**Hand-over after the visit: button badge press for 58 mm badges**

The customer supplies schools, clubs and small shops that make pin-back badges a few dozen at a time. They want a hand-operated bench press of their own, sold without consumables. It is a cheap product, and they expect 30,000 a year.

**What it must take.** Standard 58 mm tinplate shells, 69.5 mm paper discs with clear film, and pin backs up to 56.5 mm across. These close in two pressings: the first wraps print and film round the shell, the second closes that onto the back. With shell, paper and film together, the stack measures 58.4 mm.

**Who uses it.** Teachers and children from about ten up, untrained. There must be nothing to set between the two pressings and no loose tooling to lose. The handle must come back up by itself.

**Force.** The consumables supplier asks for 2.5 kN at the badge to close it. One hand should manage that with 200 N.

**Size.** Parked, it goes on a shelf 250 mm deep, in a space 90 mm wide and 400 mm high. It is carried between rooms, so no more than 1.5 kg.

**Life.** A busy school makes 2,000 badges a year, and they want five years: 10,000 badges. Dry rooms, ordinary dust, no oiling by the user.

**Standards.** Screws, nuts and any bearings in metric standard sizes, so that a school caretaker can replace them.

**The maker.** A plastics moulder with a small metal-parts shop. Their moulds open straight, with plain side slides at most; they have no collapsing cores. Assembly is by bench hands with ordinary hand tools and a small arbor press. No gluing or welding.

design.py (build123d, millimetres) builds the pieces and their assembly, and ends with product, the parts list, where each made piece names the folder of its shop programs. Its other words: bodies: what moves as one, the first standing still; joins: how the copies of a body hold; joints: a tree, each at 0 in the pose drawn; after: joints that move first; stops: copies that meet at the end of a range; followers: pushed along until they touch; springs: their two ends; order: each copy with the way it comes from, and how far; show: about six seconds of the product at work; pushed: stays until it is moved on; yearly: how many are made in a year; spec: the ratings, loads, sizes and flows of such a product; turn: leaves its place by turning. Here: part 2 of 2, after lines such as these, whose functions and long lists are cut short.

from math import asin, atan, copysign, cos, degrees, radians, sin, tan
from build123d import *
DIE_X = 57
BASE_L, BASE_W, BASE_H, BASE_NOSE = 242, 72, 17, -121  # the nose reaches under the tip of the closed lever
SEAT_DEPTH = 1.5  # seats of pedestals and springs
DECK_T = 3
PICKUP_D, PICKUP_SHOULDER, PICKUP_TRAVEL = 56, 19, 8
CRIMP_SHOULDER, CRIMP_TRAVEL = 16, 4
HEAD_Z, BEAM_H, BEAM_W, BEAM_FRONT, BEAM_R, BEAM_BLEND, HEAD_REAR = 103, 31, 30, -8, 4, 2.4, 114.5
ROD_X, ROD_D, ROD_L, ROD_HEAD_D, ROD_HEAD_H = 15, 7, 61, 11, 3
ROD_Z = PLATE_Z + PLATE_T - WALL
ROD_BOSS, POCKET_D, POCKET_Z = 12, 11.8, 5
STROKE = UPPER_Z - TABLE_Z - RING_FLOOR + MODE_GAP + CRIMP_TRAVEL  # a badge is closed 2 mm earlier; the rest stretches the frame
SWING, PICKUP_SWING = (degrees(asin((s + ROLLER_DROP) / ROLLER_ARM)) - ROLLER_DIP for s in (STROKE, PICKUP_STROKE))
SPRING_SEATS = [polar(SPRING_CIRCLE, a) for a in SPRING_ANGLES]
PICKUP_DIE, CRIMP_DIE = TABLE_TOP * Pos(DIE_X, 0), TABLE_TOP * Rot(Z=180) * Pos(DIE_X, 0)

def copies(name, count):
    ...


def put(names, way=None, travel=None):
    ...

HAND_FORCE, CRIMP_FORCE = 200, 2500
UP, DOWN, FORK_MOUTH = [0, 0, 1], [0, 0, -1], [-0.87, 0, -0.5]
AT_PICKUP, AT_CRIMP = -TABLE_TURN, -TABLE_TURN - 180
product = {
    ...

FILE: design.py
    "stops": [
        {"joint": "table", "at": AT_PICKUP, "between": ["Table-1", "Post-2"]},
        {"joint": "table", "at": AT_CRIMP, "between": ["Table-1", "Post-2"]},
        {"joint": "lever", "at": 0, "between": ["Lever-1", "Head-1"]},
        {"joint": "lever", "at": SWING, "between": ["Lever-1", "Head-1"]},
        {"joint": "ram", "at": 0, "between": ["Ram plate-1", "Head-1"]},
        {"joint": "ram", "at": STROKE, "between": ["Ram-1", "Head-1"]},
        {"joint": "crimp", "at": CRIMP_TRAVEL, "between": ["Crimp ring-1", "Table-1"]},
        {"joint": "pickup", "at": PICKUP_TRAVEL, "between": ["Pickup ring-1", "Table-1"]},  # in use the plug lands on the pedestal PIN_GAP earlier
    ],

    "followers": [
        {"joint": "ram", "between": ["Ram-1", "Roller-1"], "toward": -1},
        {"joint": "upper.turn", "between": ["Upper ring-1", "Pickup ring-1", "Crimp ring-1"], "pushed": True},
        {"joint": "upper.slide", "between": ["Upper liner-1", "Crimp insert-1"], "toward": -1},  # at pickup it rises PIN_GAP, until its pins meet the plate
        {"joint": "pickup", "between": ["Pickup ring-1", "Upper liner-1"], "toward": -1},
        {"joint": "crimp", "between": ["Crimp insert-1", "Upper liner-1"], "toward": -1},  # with a badge in the die, plug and shell push the ring down
    ],
    "springs": [
        {"copy": "Return spring-1", "from": ["frame", [DIE_X + ROD_X, 0, HEAD_Z + POCKET_Z]], "to": ["ram", [DIE_X + ROD_X, 0, ROD_Z + ROD_L]]},
        *[{"copy": f"{name} spring-{k}", "from": ["table", (die * Pos(x, y, -SEAT_DEPTH)).position],
           "to": [f"{name.lower()} ring", (die * Pos(x, y, shoulder - DECK_T)).position]}
          for name, die, shoulder in (("Pickup", PICKUP_DIE, PICKUP_SHOULDER), ("Crimp", CRIMP_DIE, CRIMP_SHOULDER))
          for k, (x, y) in enumerate(SPRING_SEATS, 1)],
    ],
    "order": [
        put(["Base-1"]),
        {"group": "crimp ring", "steps": [put(["Crimp ring-1"]), put(["Crimp insert-1"], UP, 30)]},
        {"group": "table", "steps": [
            put(["Table-1"]), put(copies("Pickup spring", 4) + copies("Crimp spring", 4), UP, 20),
            put(["Pickup ring-1"], UP, 20), put(["@crimp ring"], UP, 20),
            put(["Pickup pedestal-1", "Crimp pedestal-1"], UP, 40),
            put(copies("Wide washer", 2), UP, 35), put(copies("Die nut", 2), UP, 35), put(copies("Die screw", 2), DOWN, 20)]},
        put(["@table"], UP, 20),
        put(copies("Post", 2), UP, 75),
        {"group": "upper ring", "steps": [put(["Upper ring-1"]), put(["Upper liner-1"], DOWN, 20)]},
        {"group": "ram plate", "steps": [put(["Ram plate-1"]), put(["Ram washer-1"], UP, 15)]},
        {"group": "head", "steps": [
            put(["Head-1"]), put(["Return spring-1"], UP, 125), put(["Guide rod-1"], UP, 150),
            put(["@ram plate"], DOWN, 25), put(["Rod washer-1"], DOWN, 12), put(["Rod nut-1"], DOWN, 12), put(["Ram-1"], UP, 150),
            put(["@upper ring"], DOWN, 25), put(["Plug-1"], DOWN, 35), put(["Washer-1"], DOWN, 30),
            put(["Centre screw-1"], DOWN, 50)]},
        put(["@head"], UP, 65),
        put(["Post screw-3", "Post screw-4"], UP, 30),
        put(copies("Post screw", 2), DOWN, 30),
        {"group": "lever", "steps": [
            put(["Lever-1"]), put(["Roller inner ring-1", "Roller-1"], FORK_MOUTH, 35), put(copies("Roller shim", 2), FORK_MOUTH, 35),
            put(["Axle-1"], [0, -1, 0], 25)]},
        put(["@lever"], UP, 35),
        put(["Pivot pin-1"], [0, 1, 0], 45),
        put(["Pivot screw-1"], [0, -1, 0], 12),
    ],
    "show": [
        {"move": {"table": AT_PICKUP}, "seconds": 0.8},
        {"move": {"lever": PICKUP_SWING}, "seconds": 0.9},
        {"move": {"lever": 0}, "seconds": 0.7},
        {"move": {"table": AT_CRIMP}, "seconds": 1.3},
        {"move": {"lever": SWING}, "seconds": 1},
        {"move": {"lever": 0}, "seconds": 0.7},
        {"move": {"table": 0}, "seconds": 0.9},
    ],
    "spec": {
        "size": [BASE_L, None, 379],
        "work": [{"drive": "lever", "by": "arm", "out": "ram", "travel": STROKE, "newtons": CRIMP_FORCE}],
        "loads": [{"joint": "lever", "newtons": HAND_FORCE},
                  {"on": "Base-1", "newtons": CRIMP_FORCE, "way": DOWN, "at": [DIE_X, 0, BASE_H]}],  # it comes through die and table, and returns through the posts
    },
}
